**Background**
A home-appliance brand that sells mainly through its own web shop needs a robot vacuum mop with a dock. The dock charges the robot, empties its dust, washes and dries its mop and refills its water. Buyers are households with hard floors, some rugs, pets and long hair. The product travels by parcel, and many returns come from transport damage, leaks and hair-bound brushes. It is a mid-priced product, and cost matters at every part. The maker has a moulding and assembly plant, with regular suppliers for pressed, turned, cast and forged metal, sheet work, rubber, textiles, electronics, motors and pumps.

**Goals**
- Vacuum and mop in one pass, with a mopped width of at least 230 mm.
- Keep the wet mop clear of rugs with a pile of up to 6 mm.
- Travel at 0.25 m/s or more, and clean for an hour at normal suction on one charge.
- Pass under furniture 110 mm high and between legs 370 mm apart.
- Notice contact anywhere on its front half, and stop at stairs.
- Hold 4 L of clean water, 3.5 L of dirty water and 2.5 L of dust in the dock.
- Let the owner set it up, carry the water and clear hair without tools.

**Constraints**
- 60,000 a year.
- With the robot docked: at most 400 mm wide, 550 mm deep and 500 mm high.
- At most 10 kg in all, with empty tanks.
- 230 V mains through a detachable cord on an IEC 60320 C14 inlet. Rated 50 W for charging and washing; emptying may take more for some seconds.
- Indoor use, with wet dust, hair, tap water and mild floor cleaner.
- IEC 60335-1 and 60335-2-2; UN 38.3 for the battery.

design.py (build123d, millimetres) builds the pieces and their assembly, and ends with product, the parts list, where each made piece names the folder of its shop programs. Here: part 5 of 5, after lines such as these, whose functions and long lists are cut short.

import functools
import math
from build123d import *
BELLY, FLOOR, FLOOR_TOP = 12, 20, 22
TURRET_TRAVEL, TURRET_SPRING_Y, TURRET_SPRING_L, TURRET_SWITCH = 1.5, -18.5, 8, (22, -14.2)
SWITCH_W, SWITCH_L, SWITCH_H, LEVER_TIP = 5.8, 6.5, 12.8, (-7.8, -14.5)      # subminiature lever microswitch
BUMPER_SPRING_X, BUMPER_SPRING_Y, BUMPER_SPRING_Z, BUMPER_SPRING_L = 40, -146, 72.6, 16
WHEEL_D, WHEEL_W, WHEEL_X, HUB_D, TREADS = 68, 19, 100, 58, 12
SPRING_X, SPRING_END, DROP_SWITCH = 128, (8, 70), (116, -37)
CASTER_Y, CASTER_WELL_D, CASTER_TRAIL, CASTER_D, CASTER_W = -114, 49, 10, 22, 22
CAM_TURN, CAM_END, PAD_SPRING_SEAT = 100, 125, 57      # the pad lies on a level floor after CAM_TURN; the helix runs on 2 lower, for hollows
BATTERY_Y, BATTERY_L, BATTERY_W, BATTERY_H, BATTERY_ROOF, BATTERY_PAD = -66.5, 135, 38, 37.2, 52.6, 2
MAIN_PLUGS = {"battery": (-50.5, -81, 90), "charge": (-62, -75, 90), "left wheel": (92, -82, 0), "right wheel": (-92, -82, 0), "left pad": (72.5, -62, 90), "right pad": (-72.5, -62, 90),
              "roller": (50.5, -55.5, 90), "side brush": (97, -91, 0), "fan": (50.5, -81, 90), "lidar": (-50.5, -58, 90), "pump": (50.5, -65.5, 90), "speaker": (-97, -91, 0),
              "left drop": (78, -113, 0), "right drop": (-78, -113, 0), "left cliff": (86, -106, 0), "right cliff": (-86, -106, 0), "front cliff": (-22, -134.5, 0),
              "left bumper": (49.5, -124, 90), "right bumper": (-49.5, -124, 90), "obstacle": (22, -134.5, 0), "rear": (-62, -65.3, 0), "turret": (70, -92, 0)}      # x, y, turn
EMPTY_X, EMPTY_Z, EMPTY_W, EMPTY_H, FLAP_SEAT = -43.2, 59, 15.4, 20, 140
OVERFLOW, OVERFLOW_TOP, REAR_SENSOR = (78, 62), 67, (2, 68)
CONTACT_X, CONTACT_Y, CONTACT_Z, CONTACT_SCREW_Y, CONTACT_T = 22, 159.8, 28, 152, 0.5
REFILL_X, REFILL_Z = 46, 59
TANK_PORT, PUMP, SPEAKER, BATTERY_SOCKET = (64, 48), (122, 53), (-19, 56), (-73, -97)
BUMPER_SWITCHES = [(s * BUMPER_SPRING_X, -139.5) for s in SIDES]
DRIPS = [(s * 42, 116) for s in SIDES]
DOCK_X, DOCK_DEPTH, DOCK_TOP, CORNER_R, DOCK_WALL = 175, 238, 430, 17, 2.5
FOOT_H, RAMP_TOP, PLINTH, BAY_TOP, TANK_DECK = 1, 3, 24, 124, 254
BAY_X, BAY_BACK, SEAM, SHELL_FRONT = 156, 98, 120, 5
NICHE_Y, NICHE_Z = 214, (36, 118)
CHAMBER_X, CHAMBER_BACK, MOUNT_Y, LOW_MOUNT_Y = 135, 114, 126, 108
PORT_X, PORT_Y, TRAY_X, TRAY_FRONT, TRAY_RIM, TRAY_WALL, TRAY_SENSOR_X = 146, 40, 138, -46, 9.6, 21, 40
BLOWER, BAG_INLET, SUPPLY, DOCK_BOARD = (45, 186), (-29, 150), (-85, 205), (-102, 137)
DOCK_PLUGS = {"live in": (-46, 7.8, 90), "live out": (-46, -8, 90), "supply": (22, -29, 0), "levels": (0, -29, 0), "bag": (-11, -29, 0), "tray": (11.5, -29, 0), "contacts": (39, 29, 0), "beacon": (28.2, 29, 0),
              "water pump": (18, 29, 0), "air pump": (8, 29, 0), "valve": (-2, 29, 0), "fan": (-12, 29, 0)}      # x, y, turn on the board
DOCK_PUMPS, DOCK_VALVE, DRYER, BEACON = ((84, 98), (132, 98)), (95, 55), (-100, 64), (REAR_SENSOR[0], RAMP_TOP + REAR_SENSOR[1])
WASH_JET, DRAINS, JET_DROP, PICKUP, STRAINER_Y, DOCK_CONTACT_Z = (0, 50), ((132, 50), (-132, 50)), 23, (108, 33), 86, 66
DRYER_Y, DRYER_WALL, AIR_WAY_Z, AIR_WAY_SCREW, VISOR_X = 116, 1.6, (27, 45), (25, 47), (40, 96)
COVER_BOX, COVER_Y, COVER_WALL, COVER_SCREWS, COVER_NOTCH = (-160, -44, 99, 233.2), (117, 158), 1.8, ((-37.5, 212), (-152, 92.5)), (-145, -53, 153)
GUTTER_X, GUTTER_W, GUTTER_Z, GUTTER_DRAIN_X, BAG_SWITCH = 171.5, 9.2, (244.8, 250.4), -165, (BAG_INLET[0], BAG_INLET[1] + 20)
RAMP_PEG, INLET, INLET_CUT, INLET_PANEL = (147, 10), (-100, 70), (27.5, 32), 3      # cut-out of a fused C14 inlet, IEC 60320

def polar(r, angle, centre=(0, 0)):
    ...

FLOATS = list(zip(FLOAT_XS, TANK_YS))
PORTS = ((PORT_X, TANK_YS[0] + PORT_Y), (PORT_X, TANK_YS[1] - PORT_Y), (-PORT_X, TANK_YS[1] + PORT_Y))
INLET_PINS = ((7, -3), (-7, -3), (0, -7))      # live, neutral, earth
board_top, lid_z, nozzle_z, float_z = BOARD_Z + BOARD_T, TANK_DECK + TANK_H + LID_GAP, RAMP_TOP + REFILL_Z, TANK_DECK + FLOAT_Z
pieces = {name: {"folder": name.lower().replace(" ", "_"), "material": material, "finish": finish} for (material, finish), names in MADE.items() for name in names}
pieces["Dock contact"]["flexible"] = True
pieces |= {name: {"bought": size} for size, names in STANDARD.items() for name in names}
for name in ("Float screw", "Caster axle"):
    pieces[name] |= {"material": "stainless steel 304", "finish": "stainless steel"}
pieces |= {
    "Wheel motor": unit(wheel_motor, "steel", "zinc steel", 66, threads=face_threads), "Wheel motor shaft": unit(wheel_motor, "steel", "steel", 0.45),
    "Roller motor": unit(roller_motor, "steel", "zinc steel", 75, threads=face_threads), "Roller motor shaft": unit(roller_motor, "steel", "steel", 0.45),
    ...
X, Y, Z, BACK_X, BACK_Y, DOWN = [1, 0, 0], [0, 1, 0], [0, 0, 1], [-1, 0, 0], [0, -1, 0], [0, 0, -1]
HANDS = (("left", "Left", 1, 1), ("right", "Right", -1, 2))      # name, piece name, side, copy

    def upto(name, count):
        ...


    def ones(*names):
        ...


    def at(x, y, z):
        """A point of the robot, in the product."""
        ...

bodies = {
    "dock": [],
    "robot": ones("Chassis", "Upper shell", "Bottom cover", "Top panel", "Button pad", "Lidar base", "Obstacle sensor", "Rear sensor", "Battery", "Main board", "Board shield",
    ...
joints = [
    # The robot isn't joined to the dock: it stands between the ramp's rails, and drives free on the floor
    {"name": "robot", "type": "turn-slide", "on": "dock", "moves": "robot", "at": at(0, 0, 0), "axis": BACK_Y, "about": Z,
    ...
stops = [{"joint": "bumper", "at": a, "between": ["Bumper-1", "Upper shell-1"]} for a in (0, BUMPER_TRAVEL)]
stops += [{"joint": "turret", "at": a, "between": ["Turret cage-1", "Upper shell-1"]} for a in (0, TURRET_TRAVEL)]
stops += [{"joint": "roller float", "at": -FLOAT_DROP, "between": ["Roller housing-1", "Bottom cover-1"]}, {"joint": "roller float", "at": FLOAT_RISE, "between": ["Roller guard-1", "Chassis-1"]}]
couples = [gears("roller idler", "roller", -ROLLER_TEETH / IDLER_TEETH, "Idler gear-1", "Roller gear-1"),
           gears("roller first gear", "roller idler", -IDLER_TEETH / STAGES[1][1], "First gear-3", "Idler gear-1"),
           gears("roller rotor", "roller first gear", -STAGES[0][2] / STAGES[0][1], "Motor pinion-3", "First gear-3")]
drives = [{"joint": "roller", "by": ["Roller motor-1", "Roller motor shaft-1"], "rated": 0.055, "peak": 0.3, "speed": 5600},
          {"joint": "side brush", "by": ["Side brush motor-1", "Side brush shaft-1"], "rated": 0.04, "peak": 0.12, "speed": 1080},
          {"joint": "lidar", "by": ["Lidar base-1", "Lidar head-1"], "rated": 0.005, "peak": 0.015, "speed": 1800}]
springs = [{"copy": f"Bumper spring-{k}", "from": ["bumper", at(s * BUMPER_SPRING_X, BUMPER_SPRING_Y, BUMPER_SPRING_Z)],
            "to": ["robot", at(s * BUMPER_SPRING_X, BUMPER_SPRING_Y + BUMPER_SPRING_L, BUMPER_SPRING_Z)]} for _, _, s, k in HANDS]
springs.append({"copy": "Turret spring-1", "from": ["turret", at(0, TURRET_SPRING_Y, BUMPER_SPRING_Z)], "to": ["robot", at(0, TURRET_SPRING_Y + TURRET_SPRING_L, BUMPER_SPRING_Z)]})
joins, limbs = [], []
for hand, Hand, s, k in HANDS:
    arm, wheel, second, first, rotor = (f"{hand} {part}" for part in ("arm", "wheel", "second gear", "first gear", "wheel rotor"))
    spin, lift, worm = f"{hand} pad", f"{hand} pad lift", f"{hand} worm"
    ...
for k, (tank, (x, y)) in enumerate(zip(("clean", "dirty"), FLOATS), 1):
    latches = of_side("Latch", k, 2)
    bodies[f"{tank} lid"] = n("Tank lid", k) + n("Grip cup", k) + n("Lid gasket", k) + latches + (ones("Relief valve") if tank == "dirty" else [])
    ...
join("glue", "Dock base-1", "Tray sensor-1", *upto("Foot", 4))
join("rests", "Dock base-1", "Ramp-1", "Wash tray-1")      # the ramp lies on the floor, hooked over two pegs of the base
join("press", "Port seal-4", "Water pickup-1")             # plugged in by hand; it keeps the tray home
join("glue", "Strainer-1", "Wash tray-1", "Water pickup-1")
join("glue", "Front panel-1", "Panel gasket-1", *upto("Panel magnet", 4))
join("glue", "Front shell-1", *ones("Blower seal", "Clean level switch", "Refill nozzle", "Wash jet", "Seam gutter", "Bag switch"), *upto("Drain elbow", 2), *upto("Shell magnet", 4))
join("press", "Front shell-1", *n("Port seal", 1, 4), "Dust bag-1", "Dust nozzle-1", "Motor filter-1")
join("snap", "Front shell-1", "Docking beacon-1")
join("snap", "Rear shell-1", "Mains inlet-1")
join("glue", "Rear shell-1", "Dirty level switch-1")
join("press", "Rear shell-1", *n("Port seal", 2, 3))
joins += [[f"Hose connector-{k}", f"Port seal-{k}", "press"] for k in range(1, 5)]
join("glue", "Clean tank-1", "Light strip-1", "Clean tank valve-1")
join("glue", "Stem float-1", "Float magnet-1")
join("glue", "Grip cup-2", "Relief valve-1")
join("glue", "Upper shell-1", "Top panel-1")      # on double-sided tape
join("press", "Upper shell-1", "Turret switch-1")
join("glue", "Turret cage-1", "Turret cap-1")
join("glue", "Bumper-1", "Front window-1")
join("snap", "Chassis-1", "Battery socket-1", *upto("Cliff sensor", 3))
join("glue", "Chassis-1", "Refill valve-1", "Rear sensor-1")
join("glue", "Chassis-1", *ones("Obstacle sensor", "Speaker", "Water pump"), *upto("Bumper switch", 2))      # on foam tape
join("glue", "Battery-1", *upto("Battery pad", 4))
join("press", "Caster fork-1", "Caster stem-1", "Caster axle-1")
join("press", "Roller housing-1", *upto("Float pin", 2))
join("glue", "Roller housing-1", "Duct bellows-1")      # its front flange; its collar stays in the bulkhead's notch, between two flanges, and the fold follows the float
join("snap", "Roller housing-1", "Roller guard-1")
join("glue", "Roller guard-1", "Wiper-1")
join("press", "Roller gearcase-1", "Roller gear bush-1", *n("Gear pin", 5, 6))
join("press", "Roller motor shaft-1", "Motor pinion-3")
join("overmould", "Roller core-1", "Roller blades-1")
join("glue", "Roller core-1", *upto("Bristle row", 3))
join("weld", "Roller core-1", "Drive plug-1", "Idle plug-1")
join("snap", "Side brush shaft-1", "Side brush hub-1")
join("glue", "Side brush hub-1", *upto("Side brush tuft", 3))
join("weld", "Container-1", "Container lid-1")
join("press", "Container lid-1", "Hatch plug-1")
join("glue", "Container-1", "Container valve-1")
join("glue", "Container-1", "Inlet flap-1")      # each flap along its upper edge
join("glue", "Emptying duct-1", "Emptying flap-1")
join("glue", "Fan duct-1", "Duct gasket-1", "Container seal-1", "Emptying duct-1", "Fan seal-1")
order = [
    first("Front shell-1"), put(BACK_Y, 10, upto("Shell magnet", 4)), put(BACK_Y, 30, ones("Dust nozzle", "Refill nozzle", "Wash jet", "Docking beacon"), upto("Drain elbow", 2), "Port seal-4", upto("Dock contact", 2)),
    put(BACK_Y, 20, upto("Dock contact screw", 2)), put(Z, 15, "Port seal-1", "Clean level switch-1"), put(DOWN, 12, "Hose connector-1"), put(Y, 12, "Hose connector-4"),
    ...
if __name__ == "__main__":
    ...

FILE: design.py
    # ------------------------------------------------------------ cables and hoses
    # Robot rails: 14.4 V from the pack through a 10 A fuse and the main switch, a MOSFET that a key or the dock turns on and the controller holds, to VBAT; from it 5 V 2 A and 3.3 V 2 A.
    #   20 V 1.5 A from the dock's contacts go to a charger chip, which feeds the pack ahead of that switch and wakes a flat one by itself
    #   wheel motors (2.2 A peak) and pad motors (2.2 A peak): a DRV8871 bridge each; their Hall encoders come back on the same plugs
    #   roller motor (3 A peak): low-side MOSFET with a shunt, which also senses carpet; side brush (0.6 A) and water pump (5 V, 0.2 A): a low-side MOSFET each
    #   suction fan (3.8 A): VBAT, PWM and tacho to its own driver; lidar: 5 V, PWM and serial data; speaker: class D amplifier
    #   obstacle, rear and cliff sensors, bumper, drop and turret switches: a plug each, with one wire to a pole
    #   either key, a cliff, a dropped wheel or the watchdog takes the drivers' inputs low; the product has no emergency stop
    # Dock rails: 230 V from the fused inlet to the supply, and through a 16 A relay to the blower; 20 V 2.5 A to the board; 12 V 3 A, 5 V 2 A and 3.3 V made on it.
    #   both pumps, the valve and the drying fan (12 V) and the beacon (5 V): a low-side MOSFET each; contacts: a high-side MOSFET
    #   inputs: both level switches, tray sensor, bag switch, and the beacon's receiver, through which the robot's rear sensor orders washing, filling, emptying and drying
    def lead(d, finish, body, *stops):
        """A cable through points on one body; a point may name another body."""
        stops = [stop if isinstance(stop[0], str) else (body, stop) for stop in stops]
        points = [Vector(at(*point) if body == "robot" else point) for _, point in stops]
        legs = [(b - a).normalized() for a, b in zip(points, points[1:])]
        ways = [(a + b).normalized() for a, b in zip(legs[:1] + legs, legs + legs[-1:])]
        return {"d": d, "finish": finish, "through": [[on, list(point), list(way)] for (on, _), point, way in zip(stops, points, ways)]}

    def loom(d, colours, body, *stops):
        """Wires side by side along one way, one of each colour."""
        colours, way, side, frames = colours.split(), lead(d, "", body, *stops)["through"], Vector(Z) + Vector(X) / 9, []
        r = d / 2 / math.sin(math.pi / len(colours)) if len(colours) > 1 else 0
        for _, point, heading in way:
            side -= Vector(heading) * side.dot(Vector(heading))
            frames.append(Plane(point, x_dir=side, z_dir=heading))
        return [{"d": d, "finish": f"{colour} plastic", "through": [[on, list(frame.from_local_coords(polar(r, 360 * k / len(colours)))), heading] for (on, _, heading), frame in zip(way, frames)]}
                for k, colour in enumerate(colours)]

    def wires(colours, *stops, d=1.1):
        return loom(d, colours, "robot", *stops)

    def dock_wires(d, colours, *stops):
        return loom(d, colours, "dock", *stops)

    def plug(name):
        return (*MAIN_PLUGS[name][:2], board_top + 6.5)

    def dock_plug(name):
        """The last points of a lead to the dock's board: up through the cover's notch, and down into the socket."""
        x, z = DOCK_BOARD[0] + DOCK_PLUGS[name][0], DOCK_BOARD[1] - DOCK_PLUGS[name][1]
        entry = max(x, COVER_NOTCH[0] + 6)
        return [(entry, 150, COVER_BOX[2] - 7), *([(entry, 150, COVER_BOX[2] + 8)] if z > DOCK_BOARD[1] - 20 else []), (x, 147.5, z - 6), (x, MOUNT_Y + 11, z)]

    def channel(s, z):
        """The way to the rear, between wheel hood and the container's well."""
        return [(s * x, y, z) for x, y in ((75, -42), (78, -30), (84, -25.4), (90, -24), (94, -17), (94.3, 0), (94.3, 20), (94.3, 40), (94.3, 58), (94.3, 73))]

    def barb(unit_at, side, length):
        return [(unit_at[0] + side * 6, LOW_MOUNT_Y + length + out, unit_at[1]) for out in (6, 20)]

    def stub(place):
        return [(place[0], BAY_BACK + out, place[1]) for out in (24, 9)]

    def inlet_tab(k):
        return INLET[0] + INLET_PINS[k][0], NICHE_Y - 30, INLET[1] - INLET_PINS[k][1]

    def port(k):
        return [(*PORTS[k], TANK_DECK - down) for down in (17, 32)]

    HOSE, PAIR, SWITCH, SENSOR, SERIAL, ENCODED = "clear", "red black", "green white", "red black yellow", "red black white blue", "red black white blue yellow"
    cables = []
    for hand, _, s, _ in HANDS:
        cables += [
            *wires(ENCODED, (f"{hand} arm", (s * 86.3, -44, 54.5)), (s * 86, -37, 60), (s * 87, -41, 67.5), (s * 89, -54, 68.5), (s * 89, -72, 68.5), plug(f"{hand} wheel")),
            *wires(SWITCH, (s * DROP_SWITCH[0], DROP_SWITCH[1] + SWITCH_L / 2, 66), (s * 112, -29, 66), (s * 105, -35, 67), (s * 98, -52, 66.5), (s * 92, -63, 66), (s * 91.5, -74, 68), (s * 86, -98, 69), plug(f"{hand} drop")),
            *wires(SENSOR, (s * 146, -35.6, 29), (s * 143.5, -54, 34), (s * 141.4, -67, 40), (s * 138.6, -73, 43), (s * 131, -76, 48), (s * 114, -76, 58), (s * 105, -81, 66), (s * 98, -98, 70), plug(f"{hand} cliff")),
            *wires(ENCODED, plug(f"{hand} pad"), (s * 73.5, -53, 68), *channel(s, 66), (s * 98, 82, 64), (s * 109, 85, 58), (s * 115.7, 81.1, 44.3)),
            *wires(SENSOR, (s * BUMPER_SPRING_X, BUMPER_SWITCHES[0][1], 32), (s * 41, -141, 50), (s * 46, -138.5, 61), (s * 49, -132, 68), plug(f"{hand} bumper")),
        ]
    cables += [
        *wires("red black white", (-BATTERY_L / 2, -77, 19.2), (-71.5, -79, 17.8), (-73.5, -85, 17.3), (BATTERY_SOCKET[0], BATTERY_SOCKET[1] + 3, 17.3), d=1.6),
        *wires("red black white", (*BATTERY_SOCKET, FLOOR_TOP + 8), (-70, -96.5, 42), (-57, -94, 51), (-43, -90, 55), (-39, -85, 62), (-43, -81, 69), plug("battery"), d=1.6),
        *wires(SENSOR, (-11.6, -146, 28), (-22, -145, 32), (-27, -145, 48), (-26, -144, 61), (-23, -140, 67.5), plug("front cliff")),
        *wires(SERIAL, (21, -146, 50), (26, -146, 55), (26, -144.5, 62), (23, -140, 67.5), plug("obstacle")),
        *wires(SWITCH, (TURRET_SWITCH[0], TURRET_SWITCH[1] + SWITCH_L / 2, 67), (27, -7.5, 67), (30, -14, 68), (34, -28, 69), (50, -44, 70), (61, -61, 71), (67, -82, 70.5), plug("turret")),
        *wires(ENCODED, plug("rear"), (-65, -54, 70), *channel(-1, 70), (-92, 84, 67), (-88, 98, 66.5), (-66, 114, 71), (-53, 120, 72.5), (-34, 128, 72.5), (-22, 138, 71), (-8, 150, 68.5), (0, 156, REAR_SENSOR[1]), d=0.9),
        *wires(PAIR, (96, -104, 47), (104, -102, 50), (108, -96, 59), (104, -92, 66.5), plug("side brush")),
        *wires(PAIR, ("roller float", (33.2, 1, 53)), (24, -4, 56), (24, -16, 59), (38, -30, 62), (48, -45, 67), plug("roller")),
        *wires(SERIAL, (-46.3, -41.8, 69), (-48.6, -50, 70), plug("lidar")),
        *wires("red red black black white blue", plug("fan"), (57, -72, 70), (67, -52, 66), *channel(1, 58), (90, 80, 62), (72, 85, 66), (45, 103, 66), (18, 115, 67)),
        *wires(PAIR, plug("pump"), (58, -62, 68), (68, -50, 66), *channel(1, 62)[:-2], (97, 51, 54), (101, 54, 42), (104, 53, 34)),
        *wires(PAIR, plug("speaker"), (-84, -90, 68), (-76, -76, 68), (-68, -54, 66), *channel(-1, 62), (-91, 96, 60), (-78, 116, 57), (-60, 131, 45), (-46, 142, 41.5), (-30, 148, 43), (SPEAKER[0] - 7, 155.6, SPEAKER[1] - 2)),
        *wires("red", plug("charge"), (-67, -66, 68), (-69, -50, 65), *channel(-1, 58), (-92, 95, 55), (-84, 118, 52), (-62, 130, 44), (-40, 142, 36), (-26, 149, 31), (-CONTACT_X, 150, CONTACT_Z + 1.2)),
        *wires("black", plug("charge"), (-65.5, -66, 68), (-70, -48, 63), *channel(-1, 55), (-90, 95, 53), (-82, 117, 53), (-62, 129, 46), (-40, 140, 39), (-24, 148, 36), (8, 149, 34), (CONTACT_X - 3, 150, CONTACT_Z + 1.2)),
        # water: refill valve to the socket, socket to the pump, pump to both drip nipples
        lead(3, HOSE, "robot", (REFILL_X, 141, REFILL_Z), (REFILL_X, 126, 58), (44, 104, 50), (46, 86, 33), (49, 73, 26), (51.5, 62, 26), (57.5, 54.5, 26)),
        lead(3, HOSE, "robot", (73, 48, 26), (88, 48, 26), (97, 48, 31), (101, 47.5, 46), (108, 47, 61), (119, 47, 66), (129, 47, 61), (131, 47, 50)),
        lead(3, HOSE, "robot", (131, 59, 50), (129, 64, 61), (116, 80, 64), (96, 106, 58), (72, 121, 53), (50, 119, 46), (43, 116, 38), (*DRIPS[0], 28)),
        lead(3, HOSE, "robot", (131, 53, 50), (132, 56, 61), (130, 68, 66), (122, 84, 62), (104, 108, 54), (76, 128, 52), (54, 135, 43), (42, 145, 38), (28, 152, 36), (10, 153, 36), (-12, 153, 36), (-34, 150, 38),
             (-44, 138, 40.5), (-42.5, 122, 40.5), (*DRIPS[1], 28)),
        # dock: mains
        *(wire for k, colour in enumerate(("brown", "blue", "#9acd32")) for wire in
          dock_wires(2, colour, inlet_tab(k), (-104 - 3 * k, 168, 78), (-124 - 2.2 * k, 153, 85), (-127 - 2.2 * k, 150, 102), (-128 - 2.2 * k, 151, 150), (-128 - 2.2 * k, 151, 190 + k),
                     (-120, 147, 200 + 3 * k), (SUPPLY[0] - 33, MOUNT_Y + 12, SUPPLY[1] + 4 * k - 4))),
        *dock_wires(2.4, "#9acd32", inlet_tab(2), (-102, 168, 92), (-92, 188, 128), (-54, 220, 156), (2, 229, 177), (19, 220, 180), (BLOWER[0] - 24, 205, BLOWER[1] - 6)),      # earth to the blower's frame
        *dock_wires(2.4, "brown", inlet_tab(0), (-98, 166, 74), (-128, 156, 78), *dock_plug("live in")),
        *dock_wires(2.4, "brown", *dock_plug("live out")[::-1], (-134, 164, 86), (-116, 182, 112), (-60, 222, 165), (2, 229, 185), (19, 220, 188), (BLOWER[0] - 24, 205, BLOWER[1] + 2)),
        *dock_wires(2.4, "blue", inlet_tab(1), (-110, 170, 86), (-96, 188, 125), (-56, 220, 160), (2, 229, 181), (19, 220, 184), (BLOWER[0] - 24, 205, BLOWER[1] - 2)),
        # dock: low voltage
        *dock_wires(1.6, PAIR, (SUPPLY[0] + 33, MOUNT_Y + 12, SUPPLY[1]), (-53, 148, 199), (-60, 151, 181), (-76, 148, 169), dock_plug("supply")[-1]),
        *dock_wires(1.2, PAIR, (DOCK_PUMPS[0][0] - 13, 150, DOCK_PUMPS[0][1]), (30, 160, 100), (-20, 203, 102), (-58, 198, 94), (-78, 166, 86), *dock_plug("water pump")),
        *dock_wires(1.2, PAIR, (DOCK_PUMPS[1][0], 150, DOCK_PUMPS[1][1] - 13), (110, 152, 76), (60, 165, 80), (-20, 204, 97), (-60, 199, 91), (-84, 166, 84), *dock_plug("air pump")),
        *dock_wires(1.2, PAIR, (DOCK_VALVE[0] - 10, 130, DOCK_VALVE[1]), (50, 150, 60), (-20, 200, 84), (-62, 194, 84), (-90, 163, 82), *dock_plug("valve")),
        *dock_wires(1.2, PAIR, (DRYER[0], DRYER_Y + 14, DRYER[1] + 24), (-104, 140, 90), (-112, 147, 95), *dock_plug("fan")[1:]),
        *dock_wires(1.2, SERIAL, (BEACON[0], BAY_BACK + 9, BEACON[1]), (-4, 118, 80), (-30, 126, 88), (-60, 142, 86), *dock_plug("beacon")),
        *(lead(1.6, f"{colour} plastic", "dock", (s * CONTACT_X, BAY_BACK - 2.6, DOCK_CONTACT_Z + 3.5), (s * CONTACT_X, BAY_BACK - 2, DOCK_CONTACT_Z + 7.5), (s * CONTACT_X, BAY_BACK + 4, DOCK_CONTACT_Z + 9.3),
                    (s * 12 - 14, 120, 82), (-34, 132, 89), (-54, 145, 87), *dock_plug("contacts")) for s, colour in ((1, "black"), (-1, "red"))),
        *dock_wires(1.2, SWITCH, (*FLOATS[0], TANK_DECK - 8), (-148, 66, 228), (-150, 95, 190), (-150, 108, 140), (-143, 109, 108), (-136, 119, 95), (-122, 141, 92), *dock_plug("levels")),
        *dock_wires(1.2, SWITCH, (*FLOATS[1], TANK_DECK - 8), (-36, 178, 228), (-70, 168, 180), (-98, 166, 110), (-101, 160, 91), *dock_plug("levels")),
        *dock_wires(1.2, SENSOR, (BAG_SWITCH[0], CHAMBER_BACK + DOCK_WALL + 7, BAG_SWITCH[1]), (-30, 136, 174), (-36, 160, 178), (-60, 167, 165), (-108, 165, 110), (-112, 160, 91), *dock_plug("bag")),
        *dock_wires(1.2, SENSOR, (TRAY_SENSOR_X, 112.4, 12), (TRAY_SENSOR_X, 121, 14), (TRAY_SENSOR_X, SEAM + 4, 22), (38.5, 124.5, 30), (20, 128, 33), (-40, 132, 34), (-66, 142, 50), (-84, 150, 78), *dock_plug("tray")),

        # dock: clean water to the valve and on to tray or robot, dirty water, air, dust
        lead(5, HOSE, "dock", *port(0), (153, 128, 185), (146, 188, 150), (122, 204, 118), (98, 200, 102), *barb(DOCK_PUMPS[0], 1, 58)[::-1]),
        lead(5, HOSE, "dock", *barb(DOCK_PUMPS[0], -1, 58), (78, 200, 90), (80, 203, 72), (85, 187, 58), *barb(DOCK_VALVE, -1, 34)[::-1]),
        lead(5, HOSE, "dock", *barb(DOCK_VALVE, 1, 34), (101, 182, 50), (84, 197, 40), (45, 192, 35), (10, 160, 33), *stub(WASH_JET)),
        lead(5, HOSE, "dock", (DOCK_VALVE[0], LOW_MOUNT_Y + 40, DOCK_VALVE[1] + 6), (DOCK_VALVE[0], LOW_MOUNT_Y + 54, DOCK_VALVE[1] + 7), (85, 177, 65), (66, 175, 66), (51, 152, 63), *stub((REFILL_X, nozzle_z))),
        lead(5, HOSE, "dock", (PICKUP[0], BAY_BACK + 17, PICKUP[1]), (PICKUP[0], BAY_BACK + 32, PICKUP[1]), (113, 156, 38), (130, 182, 62), (158, 190, 95), (162, 172, 160), (151, 146, 200), *port(1)[::-1]),
        lead(5, HOSE, "dock", *port(2), (-140, 221, 190), (-118, 225, 155), (-80, 226, 138), (0, 228, 131), (90, 227, 131), (121, 215, 129), (137, 202, 112), *barb(DOCK_PUMPS[1], 1, 58)[::-1]),
        # the air pump's wet exhaust and the gutter's water go to the wash tray
        lead(5, HOSE, "dock", *barb(DOCK_PUMPS[1], -1, 58), (127, 201, 84), (128, 201, 62), (130, 186, 46), (132, 156, 46), *stub(DRAINS[0])),
        lead(5, HOSE, "dock", *((GUTTER_DRAIN_X, CHAMBER_BACK + DOCK_WALL + GUTTER_W / 2, GUTTER_Z[0] - down) for down in (7, 22)), (-166, 122, 160), (-166, 127, 104), (-158, 141, 76), (-143, 147, 63), (-133, 138, 53), *stub(DRAINS[1])),
        lead(28, "dark grey plastic", "dock", (EMPTY_X, BAY_BACK + 10, RAMP_TOP + EMPTY_Z), (EMPTY_X, 134, RAMP_TOP + EMPTY_Z + 1), (-41, 168, 73), (-36, 184, 106), (-31, 171, 138),
             (BAG_INLET[0], 144, BAG_INLET[1] - 0.5), (BAG_INLET[0], MOUNT_Y, BAG_INLET[1])),
    ]

    def cleaning(seconds, turns, **more):
        running = {"side brush": -540 * turns, "roller": 900 * turns, "left pad": 420 * turns, "right pad": 420 * turns, "lidar": 720 * turns}
        return {"move": running | {name.replace("_", " "): value for name, value in more.items()}, "seconds": seconds, "steady": True}

    def rolled(travel, turn=0):
        """Where the robot, its wheels and its caster stand after so much way and turning."""
        per_mm, arc = 360 / (math.pi * WHEEL_D), math.radians(turn) * (WHEEL_X + WHEEL_W / 2)
        return {"robot.slide": travel, "robot.turn": turn, "left wheel": (travel - arc) * per_mm, "right wheel": (travel + arc) * per_mm, "caster roller": travel * 360 / (math.pi * CASTER_D)}

    lowered = {"left pad lift": CAM_TURN, "right pad lift": -CAM_TURN}
    product = {
        "name": "Robot vacuum and mop with washing dock",
        "yearly": 60000,
        "pieces": pieces, "bodies": bodies, "joins": joins, "joints": joints, "stops": stops, "couples": couples, "drives": drives, "springs": springs, "limbs": limbs,
        "bends": [[tuft, other] for tuft in upto("Side brush tuft", 3) for other in ones("Ramp", "Roller guard", "Tyre", "Left gearcase", "Left gear lid")]
        + [[row, "Ramp-1"] for row in upto("Bristle row", 3) + ["Roller blades-1"]] + [["Duct bellows-1", "Chassis-1"], ["Duct bellows-1", "Container-1"]]
        + [["Turret switch lever-1", "Turret cage-1"]] + [[f"Drop switch lever-{k}", f"{Hand} gearcase-1"] for _, Hand, _, k in HANDS],
        "cables": cables, "order": order,
        "show": [{"move": rolled(400) | {"lidar": 720}, "seconds": 1.6},
                 {"move": lowered | {"lidar": 1000}, "seconds": 0.5},
                 cleaning(1.2, 2, **rolled(500)),
                 cleaning(1.4, 4, caster=60, **rolled(500, 70)),
                 cleaning(1.2, 6, caster=0, **rolled(500)),
                 {"move": {"left pad lift": 0, "right pad lift": 0}, "seconds": 0.4},
                 {"move": rolled(0) | {"lidar": 5040}, "seconds": 1.6}],
        "spec": {"grams": 9000, "size": [350, None, 430], "volts": 230, "watts": 50},
    }
